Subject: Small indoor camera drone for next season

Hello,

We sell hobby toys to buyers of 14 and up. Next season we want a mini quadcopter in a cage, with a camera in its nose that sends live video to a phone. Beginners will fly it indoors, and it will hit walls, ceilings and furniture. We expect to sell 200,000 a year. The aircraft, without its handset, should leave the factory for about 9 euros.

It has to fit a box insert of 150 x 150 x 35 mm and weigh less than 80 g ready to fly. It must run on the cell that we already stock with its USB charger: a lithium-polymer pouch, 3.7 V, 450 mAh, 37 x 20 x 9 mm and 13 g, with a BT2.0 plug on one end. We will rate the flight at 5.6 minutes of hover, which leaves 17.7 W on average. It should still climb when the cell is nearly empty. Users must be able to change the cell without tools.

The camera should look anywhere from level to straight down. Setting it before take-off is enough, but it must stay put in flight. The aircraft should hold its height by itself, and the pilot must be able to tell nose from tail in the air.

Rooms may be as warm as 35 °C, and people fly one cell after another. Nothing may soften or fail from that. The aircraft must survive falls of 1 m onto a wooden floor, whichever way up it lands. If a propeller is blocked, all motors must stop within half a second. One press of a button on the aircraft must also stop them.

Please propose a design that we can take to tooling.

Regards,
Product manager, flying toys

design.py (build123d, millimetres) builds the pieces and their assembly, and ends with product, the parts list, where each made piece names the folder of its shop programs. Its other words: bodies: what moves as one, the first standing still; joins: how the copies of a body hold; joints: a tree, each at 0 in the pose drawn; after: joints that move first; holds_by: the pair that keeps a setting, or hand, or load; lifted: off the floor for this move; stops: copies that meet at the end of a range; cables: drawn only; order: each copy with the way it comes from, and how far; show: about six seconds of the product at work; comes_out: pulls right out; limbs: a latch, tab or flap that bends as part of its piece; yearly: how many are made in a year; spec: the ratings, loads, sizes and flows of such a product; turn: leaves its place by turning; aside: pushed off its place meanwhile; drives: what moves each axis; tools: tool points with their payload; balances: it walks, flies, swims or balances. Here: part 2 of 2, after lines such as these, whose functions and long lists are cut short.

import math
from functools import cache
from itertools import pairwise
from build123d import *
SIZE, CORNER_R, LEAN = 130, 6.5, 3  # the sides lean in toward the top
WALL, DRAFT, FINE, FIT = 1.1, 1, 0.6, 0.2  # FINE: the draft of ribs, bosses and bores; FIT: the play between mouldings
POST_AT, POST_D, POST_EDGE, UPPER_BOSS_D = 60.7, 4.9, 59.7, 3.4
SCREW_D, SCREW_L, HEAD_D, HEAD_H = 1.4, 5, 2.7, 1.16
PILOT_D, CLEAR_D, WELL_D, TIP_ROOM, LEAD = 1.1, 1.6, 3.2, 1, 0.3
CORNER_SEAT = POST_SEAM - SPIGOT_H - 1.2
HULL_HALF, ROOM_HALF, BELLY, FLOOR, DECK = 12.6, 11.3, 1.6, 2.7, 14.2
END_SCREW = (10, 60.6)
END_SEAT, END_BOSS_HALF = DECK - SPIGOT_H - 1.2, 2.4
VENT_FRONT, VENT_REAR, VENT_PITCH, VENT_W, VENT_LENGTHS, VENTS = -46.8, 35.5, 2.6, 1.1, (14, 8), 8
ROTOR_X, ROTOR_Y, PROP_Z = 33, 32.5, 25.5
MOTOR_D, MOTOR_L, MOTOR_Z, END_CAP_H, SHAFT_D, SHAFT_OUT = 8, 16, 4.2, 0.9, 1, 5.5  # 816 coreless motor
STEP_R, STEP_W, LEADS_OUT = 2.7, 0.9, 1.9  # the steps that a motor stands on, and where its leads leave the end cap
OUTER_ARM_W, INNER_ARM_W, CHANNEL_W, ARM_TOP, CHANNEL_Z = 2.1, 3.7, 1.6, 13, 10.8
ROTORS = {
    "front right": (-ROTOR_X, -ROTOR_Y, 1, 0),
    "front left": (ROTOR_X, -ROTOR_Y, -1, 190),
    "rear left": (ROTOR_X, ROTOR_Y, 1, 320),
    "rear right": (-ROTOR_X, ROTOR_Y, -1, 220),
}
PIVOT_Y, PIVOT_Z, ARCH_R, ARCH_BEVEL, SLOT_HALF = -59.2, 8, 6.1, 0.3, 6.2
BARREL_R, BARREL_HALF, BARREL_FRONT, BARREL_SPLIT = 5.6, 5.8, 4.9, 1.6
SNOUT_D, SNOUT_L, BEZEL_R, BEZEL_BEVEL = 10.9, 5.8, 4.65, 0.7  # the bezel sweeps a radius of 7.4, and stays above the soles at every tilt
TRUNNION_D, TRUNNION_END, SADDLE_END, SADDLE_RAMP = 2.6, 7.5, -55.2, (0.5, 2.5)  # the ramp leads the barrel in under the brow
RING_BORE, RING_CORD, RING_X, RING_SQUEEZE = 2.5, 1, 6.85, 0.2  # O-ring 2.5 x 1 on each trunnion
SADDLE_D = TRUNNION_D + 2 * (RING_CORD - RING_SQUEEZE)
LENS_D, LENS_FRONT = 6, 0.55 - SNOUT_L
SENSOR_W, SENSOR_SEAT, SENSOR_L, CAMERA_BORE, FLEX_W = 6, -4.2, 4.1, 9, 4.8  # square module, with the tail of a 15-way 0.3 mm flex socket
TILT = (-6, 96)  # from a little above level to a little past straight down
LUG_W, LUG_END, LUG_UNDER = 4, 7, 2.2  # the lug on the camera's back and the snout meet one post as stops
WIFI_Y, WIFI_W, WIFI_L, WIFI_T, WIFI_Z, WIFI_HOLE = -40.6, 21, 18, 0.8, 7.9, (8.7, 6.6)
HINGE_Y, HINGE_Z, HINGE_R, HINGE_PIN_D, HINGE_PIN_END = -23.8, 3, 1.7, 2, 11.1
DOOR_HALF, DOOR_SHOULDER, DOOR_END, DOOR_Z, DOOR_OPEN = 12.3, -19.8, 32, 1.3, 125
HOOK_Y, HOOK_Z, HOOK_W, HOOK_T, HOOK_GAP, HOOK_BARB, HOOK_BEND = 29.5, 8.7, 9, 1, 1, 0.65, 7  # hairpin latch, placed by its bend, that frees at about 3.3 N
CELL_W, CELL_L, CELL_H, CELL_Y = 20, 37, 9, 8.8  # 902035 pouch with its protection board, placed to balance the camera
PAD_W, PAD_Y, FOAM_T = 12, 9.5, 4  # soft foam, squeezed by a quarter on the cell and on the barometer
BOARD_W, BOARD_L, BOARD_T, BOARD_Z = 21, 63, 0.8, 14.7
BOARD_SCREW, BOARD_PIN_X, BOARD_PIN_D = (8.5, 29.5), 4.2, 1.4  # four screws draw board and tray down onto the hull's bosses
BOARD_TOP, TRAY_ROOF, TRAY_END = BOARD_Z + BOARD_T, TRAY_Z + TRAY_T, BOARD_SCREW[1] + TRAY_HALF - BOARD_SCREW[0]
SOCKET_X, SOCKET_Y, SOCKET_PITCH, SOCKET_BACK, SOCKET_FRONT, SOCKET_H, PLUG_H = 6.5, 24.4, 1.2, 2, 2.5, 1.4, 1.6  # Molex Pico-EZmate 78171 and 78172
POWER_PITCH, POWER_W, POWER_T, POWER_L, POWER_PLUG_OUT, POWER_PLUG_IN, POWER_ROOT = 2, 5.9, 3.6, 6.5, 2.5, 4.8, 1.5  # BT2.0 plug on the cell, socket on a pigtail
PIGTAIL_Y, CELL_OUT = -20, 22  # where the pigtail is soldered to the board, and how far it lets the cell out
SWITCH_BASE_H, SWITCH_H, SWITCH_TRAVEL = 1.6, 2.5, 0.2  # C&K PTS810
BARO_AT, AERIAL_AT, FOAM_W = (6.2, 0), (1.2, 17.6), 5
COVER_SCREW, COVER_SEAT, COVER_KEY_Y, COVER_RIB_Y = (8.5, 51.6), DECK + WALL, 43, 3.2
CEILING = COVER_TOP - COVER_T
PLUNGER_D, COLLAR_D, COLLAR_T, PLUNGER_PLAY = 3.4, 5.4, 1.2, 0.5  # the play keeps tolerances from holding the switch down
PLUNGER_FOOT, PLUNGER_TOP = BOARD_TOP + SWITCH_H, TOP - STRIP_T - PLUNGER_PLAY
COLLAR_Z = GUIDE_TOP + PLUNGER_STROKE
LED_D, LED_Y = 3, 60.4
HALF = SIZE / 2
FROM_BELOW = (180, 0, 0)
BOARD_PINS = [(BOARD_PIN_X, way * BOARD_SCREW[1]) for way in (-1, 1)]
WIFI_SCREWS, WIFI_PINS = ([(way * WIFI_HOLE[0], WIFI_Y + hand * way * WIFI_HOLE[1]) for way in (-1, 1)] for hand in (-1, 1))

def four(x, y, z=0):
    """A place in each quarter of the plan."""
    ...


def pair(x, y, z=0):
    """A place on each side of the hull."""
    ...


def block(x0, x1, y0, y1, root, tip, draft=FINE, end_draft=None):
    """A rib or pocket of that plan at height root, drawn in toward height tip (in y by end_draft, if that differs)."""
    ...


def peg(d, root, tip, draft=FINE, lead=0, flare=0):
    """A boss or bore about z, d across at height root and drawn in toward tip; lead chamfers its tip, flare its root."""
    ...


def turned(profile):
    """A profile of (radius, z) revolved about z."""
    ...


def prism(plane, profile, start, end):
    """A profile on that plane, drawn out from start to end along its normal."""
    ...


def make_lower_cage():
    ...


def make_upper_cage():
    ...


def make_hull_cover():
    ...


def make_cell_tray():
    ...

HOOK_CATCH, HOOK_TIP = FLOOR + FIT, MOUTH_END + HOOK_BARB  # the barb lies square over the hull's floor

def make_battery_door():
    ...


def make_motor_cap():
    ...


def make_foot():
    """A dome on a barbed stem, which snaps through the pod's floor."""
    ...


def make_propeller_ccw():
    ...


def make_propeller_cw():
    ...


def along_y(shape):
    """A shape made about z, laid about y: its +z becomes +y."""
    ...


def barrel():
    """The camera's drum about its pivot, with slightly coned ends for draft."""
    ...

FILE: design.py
def camera_room():
    """From the split forward: the bore and the sensor's square seat."""
    seat = (SENSOR_W + FIT) / 2
    with BuildPart() as room:
        add(block(-seat, seat, -seat, seat, BARREL_SPLIT, SENSOR_SEAT, 0))
        add(peg(CAMERA_BORE, BARREL_SPLIT, SENSOR_SEAT + 1.2, flare=0.2))
    return along_y(room.part)


@cache
def make_camera_shell():
    face = -SNOUT_L
    with BuildPart() as shell:
        add(barrel())
        add(block(-HALF, HALF, -HALF, -BARREL_FRONT, -HALF, HALF, 0), mode=Mode.SUBTRACT)
        # snout with its bezel: a bevelled ring round a sunk face
        r = SNOUT_D / 2
        add(along_y(turned([(0, 0), (r, 0), (r - 0.08, face + BEZEL_BEVEL), (BEZEL_R, face), (BEZEL_R - 0.25, face), (BEZEL_R - 0.55, face + 0.45), (0, face + 0.45)])))
        # trunnions with their shoulders
        shoulder, collar, pin = SLOT_HALF - FIT / 2, SADDLE_D / 2 + 0.7, TRUNNION_D / 2
        with BuildSketch():
            Polygon((0, 0), (0, collar), (shoulder, collar), (shoulder, pin), (TRUNNION_END - 0.2, pin), (TRUNNION_END, pin - 0.2), (TRUNNION_END, 0), align=None)
            mirror(about=Plane.YZ)
        revolve(axis=Axis.X)
        add(block(-HALF, HALF, BARREL_SPLIT, HALF, -HALF, HALF, 0), mode=Mode.SUBTRACT)
        add(camera_room(), mode=Mode.SUBTRACT)
        add(along_y(peg(LENS_D + FIT, face, SENSOR_SEAT, 0)), mode=Mode.SUBTRACT)
    return shell.part


def back_room():
    return along_y(turned([(0, 0), (CAMERA_BORE / 2 - 1.05, 0), (CAMERA_BORE / 2 - 1.1, 2.8), (1.4, BARREL_R - 1.15), (0, BARREL_R - 1.15)]))


@cache
def make_camera_back():
    with BuildPart() as back:
        add(barrel())
        add(block(-HALF, HALF, -HALF, BARREL_SPLIT, -HALF, HALF, 0), mode=Mode.SUBTRACT)
        add(along_y(peg(CAMERA_BORE - 0.1, BARREL_SPLIT, 0, 0, lead=LEAD)))
        # lug that ends the tilt upward
        add(block(-LUG_W / 2, LUG_W / 2, BARREL_R - 1, LUG_END, -LUG_UNDER, WALL - LUG_UNDER, 0))
        add(back_room(), mode=Mode.SUBTRACT)
        # slot that the flex's tail passes through
        with BuildSketch(Plane.XZ):
            SlotOverall(FLEX_W + 0.8, VENT_W)
        extrude(amount=-BARREL_R, mode=Mode.SUBTRACT)
    return back.part


@cache
def make_button_plunger():
    """A soft pin with a stop collar. It drops into its guide from above, and is kept there by the top strip."""
    with BuildPart() as plunger:
        add(peg(COLLAR_D, COLLAR_Z, COLLAR_Z + COLLAR_T, DRAFT, lead=LEAD))
        add(peg(PLUNGER_D, COLLAR_Z, PLUNGER_TOP, lead=LEAD))
        add(peg(PLUNGER_D, COLLAR_Z, PLUNGER_FOOT, lead=LEAD))
    return plunger.part


@cache
def make_cell_pad():
    with BuildPart() as pad:
        with BuildSketch():
            RectangleRounded(PAD_W, PAD_W, 1)
        extrude(amount=FOAM_T)
    return pad.part


@cache
def make_barometer_foam():
    with BuildPart() as foam:
        with BuildSketch():
            RectangleRounded(FOAM_W, FOAM_W, 0.5)
        extrude(amount=FOAM_T)
    return foam.part


# Sockets along the board's ends: x, the end that they face, ways. The light's has an empty middle way, so that it can't be swapped with a motor's.
SOCKETS = {name: (math.copysign(SOCKET_X, x), math.copysign(1, y), 2) for name, (x, y, _, _) in ROTORS.items()} | {"camera": (0, -1, 4), "light": (0, 1, 3)}
POWER_HOLE, AERIAL_HOLE, BOARD_R = 1.1, 0.6, 1.5


def ways(count, pitch=SOCKET_PITCH):
    return [(k - (count - 1) / 2) * pitch for k in range(count)]


def contacts(name):
    """The x of a socket's contacts, from the first, which is its plus."""
    x, end, count = SOCKETS[name]
    return [x - end * dx for dx in ways(count)]


@cache
def make_flight_board():
    with BuildPart() as board:
        with BuildSketch():
            RectangleRounded(BOARD_W, BOARD_L, BOARD_R)
            with Locations(*four(*BOARD_SCREW), *BOARD_PINS):
                Circle(CLEAR_D / 2, mode=Mode.SUBTRACT)
            with Locations(*[(x, PIGTAIL_Y) for x in ways(2, POWER_PITCH)]):
                Circle(POWER_HOLE / 2, mode=Mode.SUBTRACT)
            with Locations(AERIAL_AT):
                Circle(AERIAL_HOLE / 2, mode=Mode.SUBTRACT)
        extrude(amount=BOARD_T)
    return board.part


# Bought parts


HOLDER_R, HOLDER_FOOT, BUSH_R, BUSH_L = 1.3, 3.5, 0.95, 2  # inside the motor
CAN_T, AIR_GAP, COIL_T = 0.3, 0.1, 0.5
CAN_BORE_R = MOTOR_D / 2 - CAN_T
COIL_R = CAN_BORE_R - AIR_GAP
MAGNET_R = COIL_R - COIL_T - AIR_GAP
BUSH_AT = (HOLDER_FOOT, MOTOR_L + 0.6 - BUSH_L)


@cache
def make_motor_can():
    """Steel can, with the holder of the bushes hanging from its top."""
    r, top = MOTOR_D / 2, BUSH_AT[1] + BUSH_L
    with BuildPart() as can:
        add(turned([(r, END_CAP_H), (r, MOTOR_L - 0.25), (r - 0.25, MOTOR_L), (HOLDER_R, MOTOR_L), (HOLDER_R, top), (BUSH_R, top), (BUSH_R, HOLDER_FOOT),
                    (HOLDER_R, HOLDER_FOOT), (HOLDER_R, MOTOR_L - 1), (CAN_BORE_R, MOTOR_L - 1), (CAN_BORE_R, END_CAP_H)]))
    return can.part


@cache
def make_motor_magnet():
    with BuildPart() as magnet:
        add(turned([(HOLDER_R, 4), (MAGNET_R, 4), (MAGNET_R, MOTOR_L - 1), (HOLDER_R, MOTOR_L - 1)]))
    return magnet.part


@cache
def make_motor_bush():
    bore = SHAFT_D / 2 + 0.02
    with BuildPart() as bush:
        add(turned([(bore, 0), (BUSH_R, 0), (BUSH_R, BUSH_L), (bore, BUSH_L)]))
    return bush.part


@cache
def make_motor_end_cap():
    r = MOTOR_D / 2
    with BuildPart() as cap:
        add(turned([(0, 0), (r - 0.3, 0), (r - 0.1, 0.2), (r - 0.1, END_CAP_H), (CAN_BORE_R, END_CAP_H), (CAN_BORE_R, 2.3), (CAN_BORE_R - 0.8, 2.3), (CAN_BORE_R - 0.8, 1), (0, 1)]))
    return cap.part


@cache
def make_motor_rotor():
    """Shaft, commutator and the hollow coil."""
    r, top = SHAFT_D / 2, MOTOR_L + SHAFT_OUT
    with BuildPart() as rotor:
        add(turned([(0, 1.05), (0.8, 1.05), (0.8, 2.6), (COIL_R, 2.6), (COIL_R, MOTOR_L - 1.6), (COIL_R - COIL_T, MOTOR_L - 1.6), (COIL_R - COIL_T, 3.45),
                    (r, 3.45), (r, top - 0.15), (r - 0.15, top), (0, top)]))
    return rotor.part


def power_root():
    """The body of the cell's plug, potted in the cell's end."""
    return block(-POWER_W / 2, POWER_W / 2, -POWER_PLUG_OUT, POWER_ROOT, -POWER_T / 2, POWER_T / 2, 0)


@cache
def make_cell():
    with BuildPart() as cell:
        with BuildSketch(Plane.XZ), Locations((0, CELL_H / 2)):
            RectangleRounded(CELL_W, CELL_H, 2)
        extrude(amount=CELL_L / 2, both=True)
        fillet(cell.edges().filter_by(Plane.XZ), 0.8)
        with Locations((0, -CELL_L / 2, CELL_H / 2)):
            add(power_root(), mode=Mode.SUBTRACT)
    return cell.part


@cache
def make_camera_module():
    with BuildPart() as module:
        add(block(-SENSOR_W / 2, SENSOR_W / 2, -SENSOR_W / 2, SENSOR_W / 2, SENSOR_SEAT, SENSOR_SEAT + SENSOR_L, 0))
        add(peg(LENS_D - 0.05, SENSOR_SEAT, LENS_FRONT, 0, lead=0.15))
        add(peg(LENS_D - 0.7, LENS_FRONT + 0.2, LENS_FRONT + 0.75, 0), mode=Mode.SUBTRACT)
        add(peg(LENS_D - 1.1, LENS_FRONT, LENS_FRONT + 0.75, 0), mode=Mode.SUBTRACT)
    with BuildPart() as laid:
        add(along_y(module.part))
    return laid.part


@cache
def make_camera_lens():
    r, seat, rim = (LENS_D - 0.7) / 2, LENS_FRONT + 0.75, LENS_FRONT + 0.35
    with BuildPart() as lens:
        with BuildSketch():
            with BuildLine():
                Polyline((1.4, rim), (2, rim), (2, rim - 0.15), (r, rim - 0.15), (r, seat), (0, seat), (0, rim - 0.4))
                TangentArc((0, rim - 0.4), (1.4, rim), tangent=(1, 0))
            make_face()
        revolve(axis=Axis.Y)
    return lens.part


FLEX_SOCKET_Y = -7.5


@cache
def make_wifi_module():
    with BuildPart() as module:
        with BuildSketch():
            RectangleRounded(WIFI_W, WIFI_L, 1)
            with Locations(*four(*WIFI_HOLE)):
                Circle(CLEAR_D / 2, mode=Mode.SUBTRACT)
        extrude(amount=WIFI_T)
        # radio under its shield, video chip and flex socket
        add(block(-9, 0, -4, 4.5, WIFI_T, WIFI_T + 1.6, 0))
        add(block(2, 8, -3, 3, WIFI_T, WIFI_T + 0.9, 0))
        add(block(-4, 4, FLEX_SOCKET_Y, FLEX_SOCKET_Y + 2.8, WIFI_T, WIFI_T + 1.2, 0))
    return module.part


def socket_half(count):
    return (count - 1) * SOCKET_PITCH / 2 + 1.5


@cache
def make_socket(count):
    """Its plug is pressed in from above. The leads leave toward +y, through a gap in its wall that also keys the plug."""
    half = socket_half(count)
    with BuildPart() as socket:
        add(block(-half, half, -SOCKET_BACK, SOCKET_FRONT, 0, SOCKET_H, 0))
        add(block(0.4 - half, half - 0.4, 0.5 - SOCKET_BACK, SOCKET_FRONT - 0.5, 0.3, SOCKET_H, 0), mode=Mode.SUBTRACT)
        add(block(0.9 - half, half - 0.9, 0, SOCKET_FRONT, 0.3, SOCKET_H, 0), mode=Mode.SUBTRACT)
    return socket.part


@cache
def make_plug(count):
    half = socket_half(count) - 0.39
    with BuildPart() as plug:
        add(block(-half, half, 0.49 - SOCKET_BACK, SOCKET_FRONT - 0.49, 0.3, PLUG_H, 0))
        chamfer(plug.edges().group_by(Axis.Z)[0], LEAD)
        add(block(0.6 - half, half - 0.6, 0, SOCKET_FRONT + 0.3, 0.4, PLUG_H, 0))
    return plug.part


def power_tongue(tight):
    """The keyed nose of the cell's plug, which points toward -y from the cell's end."""
    w, t = POWER_W / 2 - 0.5 + tight, POWER_T / 2 - 0.5 + tight
    section = [(-w, -t), (w, -t), (w, t - 0.8), (w - 0.8, t), (0.8 - w, t), (-w, t - 0.8)]
    return prism(Plane.XZ, section, POWER_PLUG_OUT, POWER_PLUG_OUT + POWER_PLUG_IN)


@cache
def make_cell_socket():
    with BuildPart() as socket:
        add(block(-POWER_W / 2, POWER_W / 2, -POWER_PLUG_OUT - POWER_L, -POWER_PLUG_OUT, -POWER_T / 2, POWER_T / 2, 0))
        # ridges for finger and thumb
        with Locations(*[(0, -POWER_PLUG_OUT - POWER_L + k * 1.5) for k in range(3)]):
            add(block(-POWER_W / 2 - 0.3, POWER_W / 2 + 0.3, 0, 0.7, -POWER_T / 2, POWER_T / 2, 0))
        add(power_tongue(0), mode=Mode.SUBTRACT)
    return socket.part


@cache
def make_cell_plug():
    with BuildPart() as plug:
        add(power_tongue(0.01))
        chamfer(plug.edges().group_by(Axis.Y)[0], LEAD)
        add(power_root())
    return plug.part


@cache
def make_switch_base():
    with BuildPart() as base:
        Box(4.2, 3.2, SWITCH_BASE_H, align=(Align.CENTER, Align.CENTER, Align.MIN))
        add(peg(2.3, SWITCH_BASE_H, 0.7, 0), mode=Mode.SUBTRACT)
    return base.part


@cache
def make_switch_button():
    with BuildPart() as button:
        add(peg(2.2, 0.7 + SWITCH_TRAVEL, SWITCH_H, 0, lead=0.2))
    return button.part


@cache
def make_status_light():
    with BuildPart() as lamp:
        add(peg(3.8, 0, 1, 0))
        add(peg(LED_D, 1, 5.16, 0))
        fillet(lamp.edges().sort_by(Axis.Z)[-1], 1.49)
        Box(3, 0.5, 4, align=(Align.CENTER, Align.CENTER, Align.MAX))
    return lamp.part


@cache
def make_friction_ring():
    with BuildPart() as ring:
        Torus((RING_BORE + RING_CORD) / 2, RING_CORD / 2)
    return ring.part


@cache
def make_screw():
    r, head = SCREW_D / 2, HEAD_D / 2
    with BuildPart() as screw:
        add(turned([(0, -SCREW_L), (0.15, -SCREW_L), (r, 0.8 * SCREW_D - SCREW_L), (r, 0), (head, 0), (head, 0.67), (0.95, HEAD_H), (0, HEAD_H)]))
        with BuildSketch(Plane.XY.offset(HEAD_H)):
            Rectangle(1.5, 0.35)
            Rectangle(0.35, 1.5)
        extrude(amount=-0.6, mode=Mode.SUBTRACT)
    return screw.part


def on_shaft(name):
    x, y, _, angle = ROTORS[name]
    return Location((x, y, PROP_Z), (0, 0, angle))


def at_socket(name):
    x, end, _ = SOCKETS[name]
    return Location((x, end * SOCKET_Y, BOARD_TOP), (0, 0, 0 if end > 0 else 180))


PIVOT, CELL_END = (0, PIVOT_Y, PIVOT_Z), (0, CELL_Y - CELL_L / 2, FLOOR + CELL_H / 2)

if __name__ == "__main__":
    pods, motors = four(ROTOR_X, ROTOR_Y), four(ROTOR_X, ROTOR_Y, MOTOR_Z)
    assembly = Compound(children=[
        Location() * make_lower_cage(),  # Lower cage-1
        Location() * make_upper_cage(),  # Upper cage-1
        Location() * make_hull_cover(),  # Hull cover-1
        Location() * make_cell_tray(),  # Cell tray-1
        Location() * make_battery_door(),  # Battery door-1
        *[Location(at) * make_foot() for at in pods],  # Foot
        *[Location(at) * make_motor_cap() for at in pods],  # Motor cap
        *[Location(at) * make_motor_can() for at in motors],  # Motor can
        *[Location(at) * make_motor_magnet() for at in motors],  # Motor magnet
        *[Location((x, y, z + up)) * make_motor_bush() for x, y, z in motors for up in BUSH_AT],  # Motor bush
        *[Location(at) * make_motor_end_cap() for at in motors],  # Motor end cap
        *[Location(at) * make_motor_rotor() for at in motors],  # Motor rotor
        on_shaft("front right") * make_propeller_ccw(),  # Front right propeller-1
        on_shaft("front left") * make_propeller_cw(),  # Front left propeller-1
        on_shaft("rear left") * make_propeller_ccw(),  # Rear left propeller-1
        on_shaft("rear right") * make_propeller_cw(),  # Rear right propeller-1
        Location(PIVOT) * make_camera_shell(),  # Camera shell-1
        Location(PIVOT) * make_camera_back(),  # Camera back-1
        Location(PIVOT) * make_camera_module(),  # Camera module-1
        Location(PIVOT) * make_camera_lens(),  # Camera lens-1
        *[Location(at, (0, 90, 0)) * make_friction_ring() for at in pair(RING_X, PIVOT_Y, PIVOT_Z)],  # Friction ring
        Location((0, WIFI_Y, WIFI_Z)) * make_wifi_module(),  # Wi-Fi module-1
        Location((0, CELL_Y, FLOOR)) * make_cell(),  # Cell-1
        Location((0, PAD_Y, BOARD_Z - FOAM_T)) * make_cell_pad(),  # Cell pad-1
        Location((0, 0, BOARD_Z)) * make_flight_board(),  # Flight board-1
        *[at_socket(name) * make_socket(2) for name in ROTORS],  # Two-way socket
        *[at_socket(name) * make_plug(2) for name in ROTORS],  # Two-way plug
        at_socket("light") * make_socket(3),  # Three-way socket-1
        at_socket("light") * make_plug(3),  # Three-way plug-1
        at_socket("camera") * make_socket(4),  # Four-way socket-1
        at_socket("camera") * make_plug(4),  # Four-way plug-1
        Location(CELL_END) * make_cell_socket(),  # Cell socket-1
        Location(CELL_END) * make_cell_plug(),  # Cell plug-1
        Location((0, 0, BOARD_TOP)) * make_switch_base(),  # Power switch-1
        Location((0, 0, BOARD_TOP)) * make_switch_button(),  # Switch button-1
        Location() * make_button_plunger(),  # Button plunger-1
        Location((*BARO_AT, CEILING - FOAM_T)) * make_barometer_foam(),  # Barometer foam-1
        Location((0, LED_Y, DECK), (-90, 0, 0)) * make_status_light(),  # Status light-1
        *[Location((*at, WIFI_Z + WIFI_T)) * make_screw() for at in WIFI_SCREWS],  # Screw
        *[Location(at) * make_screw() for at in four(*BOARD_SCREW, BOARD_TOP)],  # Screw
        *[Location(at) * make_screw() for at in four(*COVER_SCREW, COVER_SEAT)],  # Screw
        *[Location(at, FROM_BELOW) * make_screw() for at in four(*END_SCREW, END_SEAT)],  # Screw
        *[Location(at, FROM_BELOW) * make_screw() for at in four(POST_AT, POST_AT, CORNER_SEAT)],  # Screw
    ])

UP, DOWN = [0, 0, 1], [0, 0, -1]
BLACK, GREEN, IVORY = "#2b2c30 plastic", "#62c832 plastic", "#ece8dc plastic"
MOTOR = "coreless motor 816, 3.7 V 5 W (9 W in bursts), 43000 rpm unloaded, 0.38 ohm, 1 mm shaft, with AWG 28 leads"  # two wound for each direction
CAMERA = "720p camera module 6 x 6 with lens and 15-way 0.3 mm flex, 2.8 V 0.15 W"
CELL = "LiPo pouch cell 902035, 3.7 V 450 mAh 25C, with protection board (15 A trip) and BT2.0 plug"
SWITCH = "tactile switch C&K PTS810 SJG, 4 N, 16 V 50 mA"
LEAD_D, PIGTAIL_D, AERIAL_D, FLEX_T = 0.6, 1.2, 0.6, 0.2
PLUG_Y, PLUG_Z = SOCKET_Y + SOCKET_FRONT + 0.3, BOARD_TOP + 1
WIFI_TOP = WIFI_Z + WIFI_T
NUMBERED = list(enumerate(ROTORS, 1))


def propeller(name):
    return f"{name.capitalize()} propeller-1"


def wire(d, colour, *points):
    """A lead on the frame, through (place, heading) pairs."""
    return {"d": d, "finish": f"{colour} plastic", "through": [["frame", list(at), list(way)] for at, way in points]}


def motor_leads(name):
    """Down from the motor's end cap, up the channel of its arm, through the hull's wall and over the board's end into its plug. White and red are plus."""
    x, y, hand, _ = ROTORS[name]
    sx, sy = math.copysign(1, x), math.copysign(1, y)
    out, bend, high = ROTOR_X - LEADS_OUT, 3 * LEAD_D, CHANNEL_Z + LEAD_D
    slant = bend * math.sin(math.radians(45))
    for contact, colour in zip(contacts(name), ("white", "black") if hand > 0 else ("red", "blue")):
        pin = abs(contact)
        side = math.copysign(1, SOCKET_X - pin)
        lane = ROTOR_Y + side * (LEAD_D / 2 + 0.03)
        way = [((out, lane, MOTOR_Z), DOWN), ((out - bend, lane, MOTOR_Z - bend), (-1, 0, 0)), ((out - bend - slant, lane, MOTOR_Z - slant), (-1, 0, 1)),
               ((21, lane, 10.3), (-1, 0, 1)), ((18, lane, high), (-1, 0, 0)), ((11.2, lane, high), (-1, 0, 0)), ((pin + 0.4, lane + 2 + side * 0.6, 14.6), (-0.3, 0.1, 1)),
               ((pin, PLUG_Y + 4.2, PLUG_Z + 1.2), (0, -1, 0)), ((pin, PLUG_Y, PLUG_Z), (0, -1, 0))]
        yield wire(LEAD_D, colour, *[((sx * p[0], sy * p[1], p[2]), (sx * h[0], sy * h[1], h[2])) for p, h in way])


def pigtail(side, colour):
    """From the board to the cell's socket in one turn, 34 long, so that the cell and the socket come out of the bay to be parted."""
    x, r, z, end = side * POWER_PITCH / 2, 4, CELL_END[2], CELL_END[1] - POWER_PLUG_OUT - POWER_L
    rear = PIGTAIL_Y + r - 0.3
    lead = wire(PIGTAIL_D, colour, ((x, PIGTAIL_Y, BOARD_Z), DOWN), ((x, rear, BOARD_Z - r), (0, 1, -0.1)), ((x + side * r, rear + r, z + 2.2), (side, 0, -0.2)),
                ((x + side * 2 * r, rear, z + 1), (0, -1, -0.2)), ((x + side * 2 * r, end, z + 0.6), (0, -1, -0.1)), ((x + side * r, end - r, z), (-side, 0, 0)))
    lead["through"].append(["cell socket", [x, end, z], [0, 1, 0]])
    return lead


def moulded(folder, material="ABS", finish=BLACK):
    return {"folder": folder, "material": material, "finish": finish}


def put(copies, way, travel=30):
    """One step for each copy."""
    return [{"put": [copy], "from": way, "travel": travel} for copy in copies]


def screws(first, last):
    return [f"Screw-{k}" for k in range(first, last + 1)]


BOARD_SOCKETS, BOARD_PLUGS = ([*[f"Two-way {half}-{k}" for k, _ in NUMBERED], f"Three-way {half}-1", f"Four-way {half}-1"] for half in ("socket", "plug"))

product = {
    "name": "Caged mini camera quadcopter",
    "yearly": 200000,
    "pieces": {
        "Lower cage": moulded("lower_cage", "PP"),  # for the thin, warm walls round the motors; an impact copolymer of PP
        "Upper cage": moulded("upper_cage", "PP"),  # both halves shrink alike; the same impact copolymer of PP
        "Hull cover": moulded("hull_cover"),
        "Cell tray": moulded("cell_tray"),
        "Battery door": moulded("battery_door"),
        "Motor cap": moulded("motor_cap", "PA6"),  # thin and warm too, and its tabs are springs
        "Camera shell": moulded("camera_shell"),
        "Camera back": moulded("camera_back"),
        "Button plunger": moulded("button_plunger", "TPE", "#262626 rubber"),  # 85 Shore A
        "Foot": moulded("foot", "TPE", "#262626 rubber"),
        "Front right propeller": moulded("propeller_ccw", "PP", GREEN),
        "Front left propeller": moulded("propeller_cw", "PP", GREEN),
        "Rear left propeller": moulded("propeller_ccw", "PP"),
        "Rear right propeller": moulded("propeller_cw", "PP"),
        "Cell pad": {"folder": "cell_pad", "material": "foam", "finish": "dark grey foam"},  # open-cell polyurethane, 8 kPa
        "Barometer foam": {"folder": "barometer_foam", "material": "foam", "finish": "dark grey foam"},  # open-cell polyurethane, 8 kPa
        "Flight board": {"folder": "flight_board", "material": "FR4", "finish": "#1f6b3a plastic"},
        "Motor can": {"bought": MOTOR, "material": "steel", "finish": "nickel", "grams": 1.4},
        "Motor magnet": {"bought": MOTOR, "material": "steel", "finish": "blackened steel", "grams": 1.85},
        "Motor bush": {"bought": MOTOR, "material": "sintered bronze", "finish": "bronze", "grams": 0.03},
        "Motor end cap": {"bought": MOTOR, "material": "PA6", "finish": IVORY, "grams": 0.15},
        "Motor rotor": {"bought": MOTOR, "material": "copper", "finish": "copper", "grams": 0.85},
        "Camera module": {"bought": CAMERA, "material": "PC", "finish": "#101012 plastic", "grams": 0.4},
        "Camera lens": {"bought": CAMERA, "material": "glass", "finish": "#2c1438 paint", "grams": 0.05},
        "Wi-Fi module": {"bought": "Wi-Fi video module 2.4 GHz with leads, 3.7 V 0.8 W", "material": "FR4", "finish": "#16301f paint", "grams": 1.6},
        "Cell": {"bought": CELL, "material": "aluminium", "finish": "aluminium", "grams": 13},
        "Two-way socket": {"bought": "socket Molex Pico-EZmate 78171-0002, 3 A", "material": "PA6", "finish": "black plastic", "grams": 0.04},
        "Two-way plug": {"bought": "plug Molex Pico-EZmate 78172-0002, 3 A", "material": "PA6", "finish": IVORY, "grams": 0.03},
        "Three-way socket": {"bought": "socket Molex Pico-EZmate 78171-0003", "material": "PA6", "finish": "black plastic", "grams": 0.05},
        "Three-way plug": {"bought": "plug Molex Pico-EZmate 78172-0003", "material": "PA6", "finish": IVORY, "grams": 0.04},
        "Four-way socket": {"bought": "socket Molex Pico-EZmate 78171-0004", "material": "PA6", "finish": "black plastic", "grams": 0.06},
        "Four-way plug": {"bought": "plug Molex Pico-EZmate 78172-0004", "material": "PA6", "finish": IVORY, "grams": 0.05},
        "Cell socket": {"bought": "socket BT2.0 on an AWG 22 pigtail, 9 A (15 A in bursts)", "material": "PA6", "finish": IVORY, "grams": 0.15},
        "Cell plug": {"bought": CELL, "material": "PA6", "finish": IVORY, "grams": 0.12},
        "Power switch": {"bought": SWITCH, "material": "PA6", "finish": "stainless steel", "grams": 0.05},
        "Switch button": {"bought": SWITCH, "material": "PA6", "finish": "black plastic", "grams": 0.01},
        "Status light": {"bought": "LED 3", "finish": "#40e060 plastic"},
        "Friction ring": {"bought": "ORING 2.5x1"},
        "Screw": {"bought": "TAPPING 1.4x5"},
    },
    "bodies": {
        "frame": ["Lower cage-1"],
        **{f"{name} rotor": [f"Motor rotor-{k}", propeller(name)] for k, name in NUMBERED},
        "camera": ["Camera shell-1", "Camera back-1", "Camera module-1", "Camera lens-1", "Friction ring-1", "Friction ring-2"],
        "door": ["Battery door-1"],
        "cell": ["Cell-1", "Cell plug-1"],
        "cell socket": ["Cell socket-1"],
        "button": ["Button plunger-1", "Switch button-1"],
    },

    "joins": [
        *[[f"Foot-{k}", "Lower cage-1", "snap"] for k, _ in NUMBERED],
        *[[f"Motor can-{k}", "Lower cage-1", "press"] for k, _ in NUMBERED],
        *[[f"Motor cap-{k}", "Lower cage-1", "snap"] for k, _ in NUMBERED],
        *[[propeller(name), f"Motor rotor-{k}", "press"] for k, name in NUMBERED],
        ["Camera module-1", "Camera shell-1", "glue"],
        ["Camera back-1", "Camera shell-1", "glue"],
        *[[f"Friction ring-{k}", "Camera shell-1", "press"] for k in (1, 2)],
        ["Cell plug-1", "Cell-1", "glue"],
        ["Cell pad-1", "Flight board-1", "glue"],
        ["Barometer foam-1", "Hull cover-1", "glue"],
        *[[socket, "Flight board-1", "solder"] for socket in BOARD_SOCKETS],
        *[[plug, socket, "press"] for plug, socket in zip(BOARD_PLUGS, BOARD_SOCKETS)],
        ["Power switch-1", "Flight board-1", "solder"],
        ["Button plunger-1", "Switch button-1", "rests"],
    ],
    "joints": [
        *[{"name": f"{name} rotor", "type": "hinge", "on": "frame", "moves": f"{name} rotor", "at": [x, y, PROP_Z], "axis": [0, 0, hand]} for name, (x, y, hand, _) in ROTORS.items()],
        {"name": "camera tilt", "type": "hinge", "on": "frame", "moves": "camera", "at": PIVOT, "axis": [1, 0, 0], "range": TILT, "holds_by": ["Friction ring-1", "Lower cage-1"]},
        {"name": "door", "type": "hinge", "on": "frame", "moves": "door", "at": [0, HINGE_Y, HINGE_Z], "axis": [-1, 0, 0], "range": [0, DOOR_OPEN],
         "after": {"hook": HOOK_BEND}, "holds_by": ["Battery door-1", "Lower cage-1"], "lifted": True},
        {"name": "cell", "type": "slide", "on": "frame", "moves": "cell", "at": [0, CELL_Y, FLOOR], "axis": DOWN, "range": [0, CELL_OUT],
         "after": {"hook": HOOK_BEND, "door": DOOR_OPEN}, "comes_out": True, "holds_by": ["Cell-1", "Battery door-1"], "lifted": True},
        {"name": "cell socket", "type": "slide", "on": "cell", "moves": "cell socket", "at": CELL_END, "axis": [0, -1, 0], "range": [0, POWER_PLUG_IN + 1],
         "after": {"hook": HOOK_BEND, "door": DOOR_OPEN, "cell": CELL_OUT}, "comes_out": True, "holds_by": ["Cell socket-1", "Cell plug-1"], "lifted": True},
        # the finger bends the top strip down onto the plunger, and the switch's own dome returns it
        {"name": "button", "type": "slide", "on": "frame", "moves": "button", "at": [0, 0, CEILING], "axis": DOWN, "range": [0, SWITCH_TRAVEL], "holds_by": "hand"},
    ],
    "limbs": [{"name": "hook", "of": "Battery door-1", "box": [[-HOOK_W / 2 - 0.2, HOOK_Y, 0], [HOOK_W / 2 + 0.2, HOOK_TIP + 1, HOOK_Z]],
               "at": [0, HOOK_Y + (HOOK_GAP + HOOK_T) / 2, HOOK_Z], "axis": [-1, 0, 0], "range": [0, HOOK_BEND]}],
    "stops": [
        {"joint": "camera tilt", "at": TILT[0], "between": ["Camera back-1", "Lower cage-1"]},
        {"joint": "camera tilt", "at": TILT[1], "between": ["Camera shell-1", "Lower cage-1"]},
        {"joint": "door", "at": 0, "between": ["Battery door-1", "Lower cage-1"]},
        {"joint": "door", "at": DOOR_OPEN, "between": ["Battery door-1", "Lower cage-1"]},
        {"joint": "button", "at": SWITCH_TRAVEL, "between": ["Switch button-1", "Power switch-1"]},
    ],
    # Direct drive, 0.82 mN m per A. Hover: 20,000 rpm, 1.15 mN m, 1.5 A, 22 g of thrust each, of which the cage takes a sixth; the vented cans shed 1.25 W each, at about 60 C.
    # Flat out on a full cell: 25,600 rpm, 1.9 mN m, 36 g each, under the limit of 2.7 A.
    "drives": [{"joint": f"{name} rotor", "by": [f"Motor can-{k}", f"Motor rotor-{k}"], "rated": 0.0014, "peak": 0.0021, "speed": 25600 * 6, "brake": False} for k, name in NUMBERED],
    "tools": [{"on": "Camera shell-1", "at": [0, PIVOT_Y - SNOUT_L, PIVOT_Z], "payload_kg": 0}],
    "balances": True,
    # VBAT: the cell, 3.7 V, 4.8 A in hover and 11.1 A at most, by its plug, the socket and the pigtail to J1.
    # VCAM: VBAT through Q5, 0.25 A, for the Wi-Fi module; on while +3V0 is up.
    # +3V0: U5 from VBAT, 60 mA, for controller U1, inertial sensor U2, barometer U3, radio U4 and current amplifiers U6 to U9, all on the board.
    # VMOT: VBAT through Q9, for the four motors; a P-channel MOSFET, 0.01 ohm at a gate drive of 2.5 V. A pull-up keeps it open unless U1 closes it through Q10.
    # Motors: front right Q1 and J2, front left Q2 and J3, rear left Q3 and J4, rear right Q4 and J5; low-side PWM at 100 kHz, a 2 A flyback diode each, two leads each, on plugs good for 3 A.
    # Motor currents: U1 reads each at 0.5 V per A from a shunt (R21 to R24) and its amplifier (U6 to U9), holds it to 2.7 A in a burst and to 1.8 A after it, and stops all four, by their gates and by Q9, when one is stalled for 0.1 s.
    # Camera: its flex to the Wi-Fi module; four leads (VCAM, ground, serial both ways) from there to J6. R20 in the line to U1 keeps the module from feeding +3V0 once U5 is off.
    # Status light: VBAT through R13, 10 mA, switched by Q7; two leads from the outer ways of J7.
    # Button SW1, 0.1 mA and no motor current: starts U5, which U1 then holds on. Each press also resets U1 through C16 and Q8, whatever its program does,
    # so that the pull-downs at the gates of Q1 to Q4 and Q10 cut all four motors; U1 takes up the hold only after a cold start, so the supply drops as the button is let go.
    "cables": [
        *[lead for name in ROTORS for lead in motor_leads(name)],
        pigtail(-1, "red"),
        pigtail(1, "black"),
        *[wire(LEAD_D, colour, ((x, WIFI_Y + 6.5, WIFI_TOP), UP), ((x, WIFI_Y + 6.5, PLUG_Z - 3), UP), ((x, WIFI_Y + 9.5, PLUG_Z), (0, 1, 0)), ((x, -PLUG_Y, PLUG_Z), (0, 1, 0)))
          for x, colour in zip(contacts("camera"), ("red", "black", "yellow", "white"))],
        *[wire(LEAD_D, colour, ((x, LED_Y - 4, DECK), (0, -1, 0)), ((x, 45, DECK + 1), (0, -1, 0.2)), ((x, PLUG_Y + 6, PLUG_Z), (0, -1, 0)), ((x, PLUG_Y, PLUG_Z), (0, -1, 0)))
          for x, colour in zip(contacts("light")[::2], ("red", "black"))],
        # the camera's flex, with a loop for its tilt, into the socket on the Wi-Fi module
        {"d": FLEX_T, "finish": "#c87a1e plastic", "through": [
            ["camera", [0, PIVOT_Y + SENSOR_SEAT + SENSOR_L, PIVOT_Z], [0, 1, 0]], ["camera", [0, PIVOT_Y + BARREL_R, PIVOT_Z], [0, 1, 0]],
            ["frame", [0, -52.8, 12], [0, -0.1, 1]], ["frame", [0, -51.6, 16], [0, 1, 0]], ["frame", [0, -50.2, 12], DOWN], ["frame", [0, WIFI_Y + FLEX_SOCKET_Y, WIFI_TOP + 0.6], [0, 1, 0]]]},
        # quarter-wave aerials of the radio and the Wi-Fi module, whose far ends are free
        wire(AERIAL_D, "white", ((*AERIAL_AT, BOARD_TOP), UP), ((3.4, 21, CEILING - 1.2), (0, 1, 0)), ((3.4, 30, CEILING - 1.2), (0, 1, 0)), ((3.4, 48, CEILING - 1.2), (0, 1, 0))),
        wire(AERIAL_D, "grey", ((-4.5, WIFI_Y + 7, WIFI_TOP), UP), ((-4.5, WIFI_Y + 2, 14), (0, -1, 0.3)), ((-4.5, -49, CEILING - 2.3), (0, -1, 0.1)), ((-4.5, -59, CEILING - 1.5), (0, -1, 0))),
    ],
    "order": [
        {"put": ["Lower cage-1"]},
        *put([f"Foot-{k}" for k, _ in NUMBERED], DOWN, 10),
        {"put": ["Battery door-1"], "turn": {"at": [0, HINGE_Y, HINGE_Z], "axis": [-1, 0, 0], "angle": 90}, "path": [[0, 0, 1.9], [0, 6, 0], [0, 0, -20]]},
        *put(["Wi-Fi module-1", *screws(1, 2)], UP),
        {"group": "camera", "steps": [{"put": ["Camera shell-1"]}, {"put": ["Camera module-1", "Camera lens-1"], "from": [0, 1, 0], "travel": 15}, *put(["Camera back-1"], [0, 1, 0], 10),
                                      *put(["Friction ring-1"], [-1, 0, 0], 5), *put(["Friction ring-2"], [1, 0, 0], 5)]},
        {"put": ["@camera"], "turn": {"at": PIVOT, "axis": [1, 0, 0], "angle": 90}, "path": [[0, *SADDLE_RAMP], [0, 0, 30]]},
        *put(["Cell tray-1"], UP),
        {"group": "board", "steps": [
            {"put": ["Flight board-1"]},
            *put(BOARD_SOCKETS, UP, 10),
            {"put": ["Power switch-1", "Switch button-1"], "from": UP, "travel": 10},
            *put(["Cell pad-1"], DOWN, 15)]},
        *put(["@board", *screws(3, 6)], UP),
        *[{"put": [*[f"Motor {part}-{k}" for part in ("can", "magnet", "end cap", "rotor")], f"Motor bush-{2 * k - 1}", f"Motor bush-{2 * k}"], "from": UP, "travel": 30} for k, _ in NUMBERED],
        *put([f"Motor cap-{k}" for k, _ in NUMBERED], UP),
        *put(["Status light-1"], UP),
        *put(BOARD_PLUGS, UP, 15),
        {"group": "cover", "steps": [{"put": ["Hull cover-1"]}, *put(["Barometer foam-1"], DOWN, 15)]},
        *put(["@cover", *screws(7, 10), "Button plunger-1"], UP),
        *put([propeller(name) for name in ROTORS], UP, 15),
        *put(["Upper cage-1"], UP),
        *put(screws(11, 18), DOWN),
        {"group": "cell", "steps": [{"put": ["Cell-1", "Cell plug-1"]}, *put(["Cell socket-1"], [0, -1, 0], 10)]},
        {"put": ["@cell"], "from": DOWN, "travel": CELL_OUT, "aside": {"Battery door-1": [0, 0, -40]}},
    ],
    "show": [
        {"move": {"button": SWITCH_TRAVEL}, "seconds": 0.3},
        {"move": {"button": 0}, "light": True, "seconds": 0.3},
        {"move": {f"{name} rotor": 720 for name in ROTORS}, "seconds": 1.4, "steady": True},
        {"move": {f"{name} rotor": 2880 for name in ROTORS} | {"camera tilt": 90}, "seconds": 2, "steady": True},
        {"move": {f"{name} rotor": 5040 for name in ROTORS} | {"camera tilt": 0}, "seconds": 2, "steady": True},
    ],
    "spec": {"grams": 65, "size": [SIZE, SIZE, 30], "volts": 3.7, "watts": 17.7, "run_hours": 0.094},
}
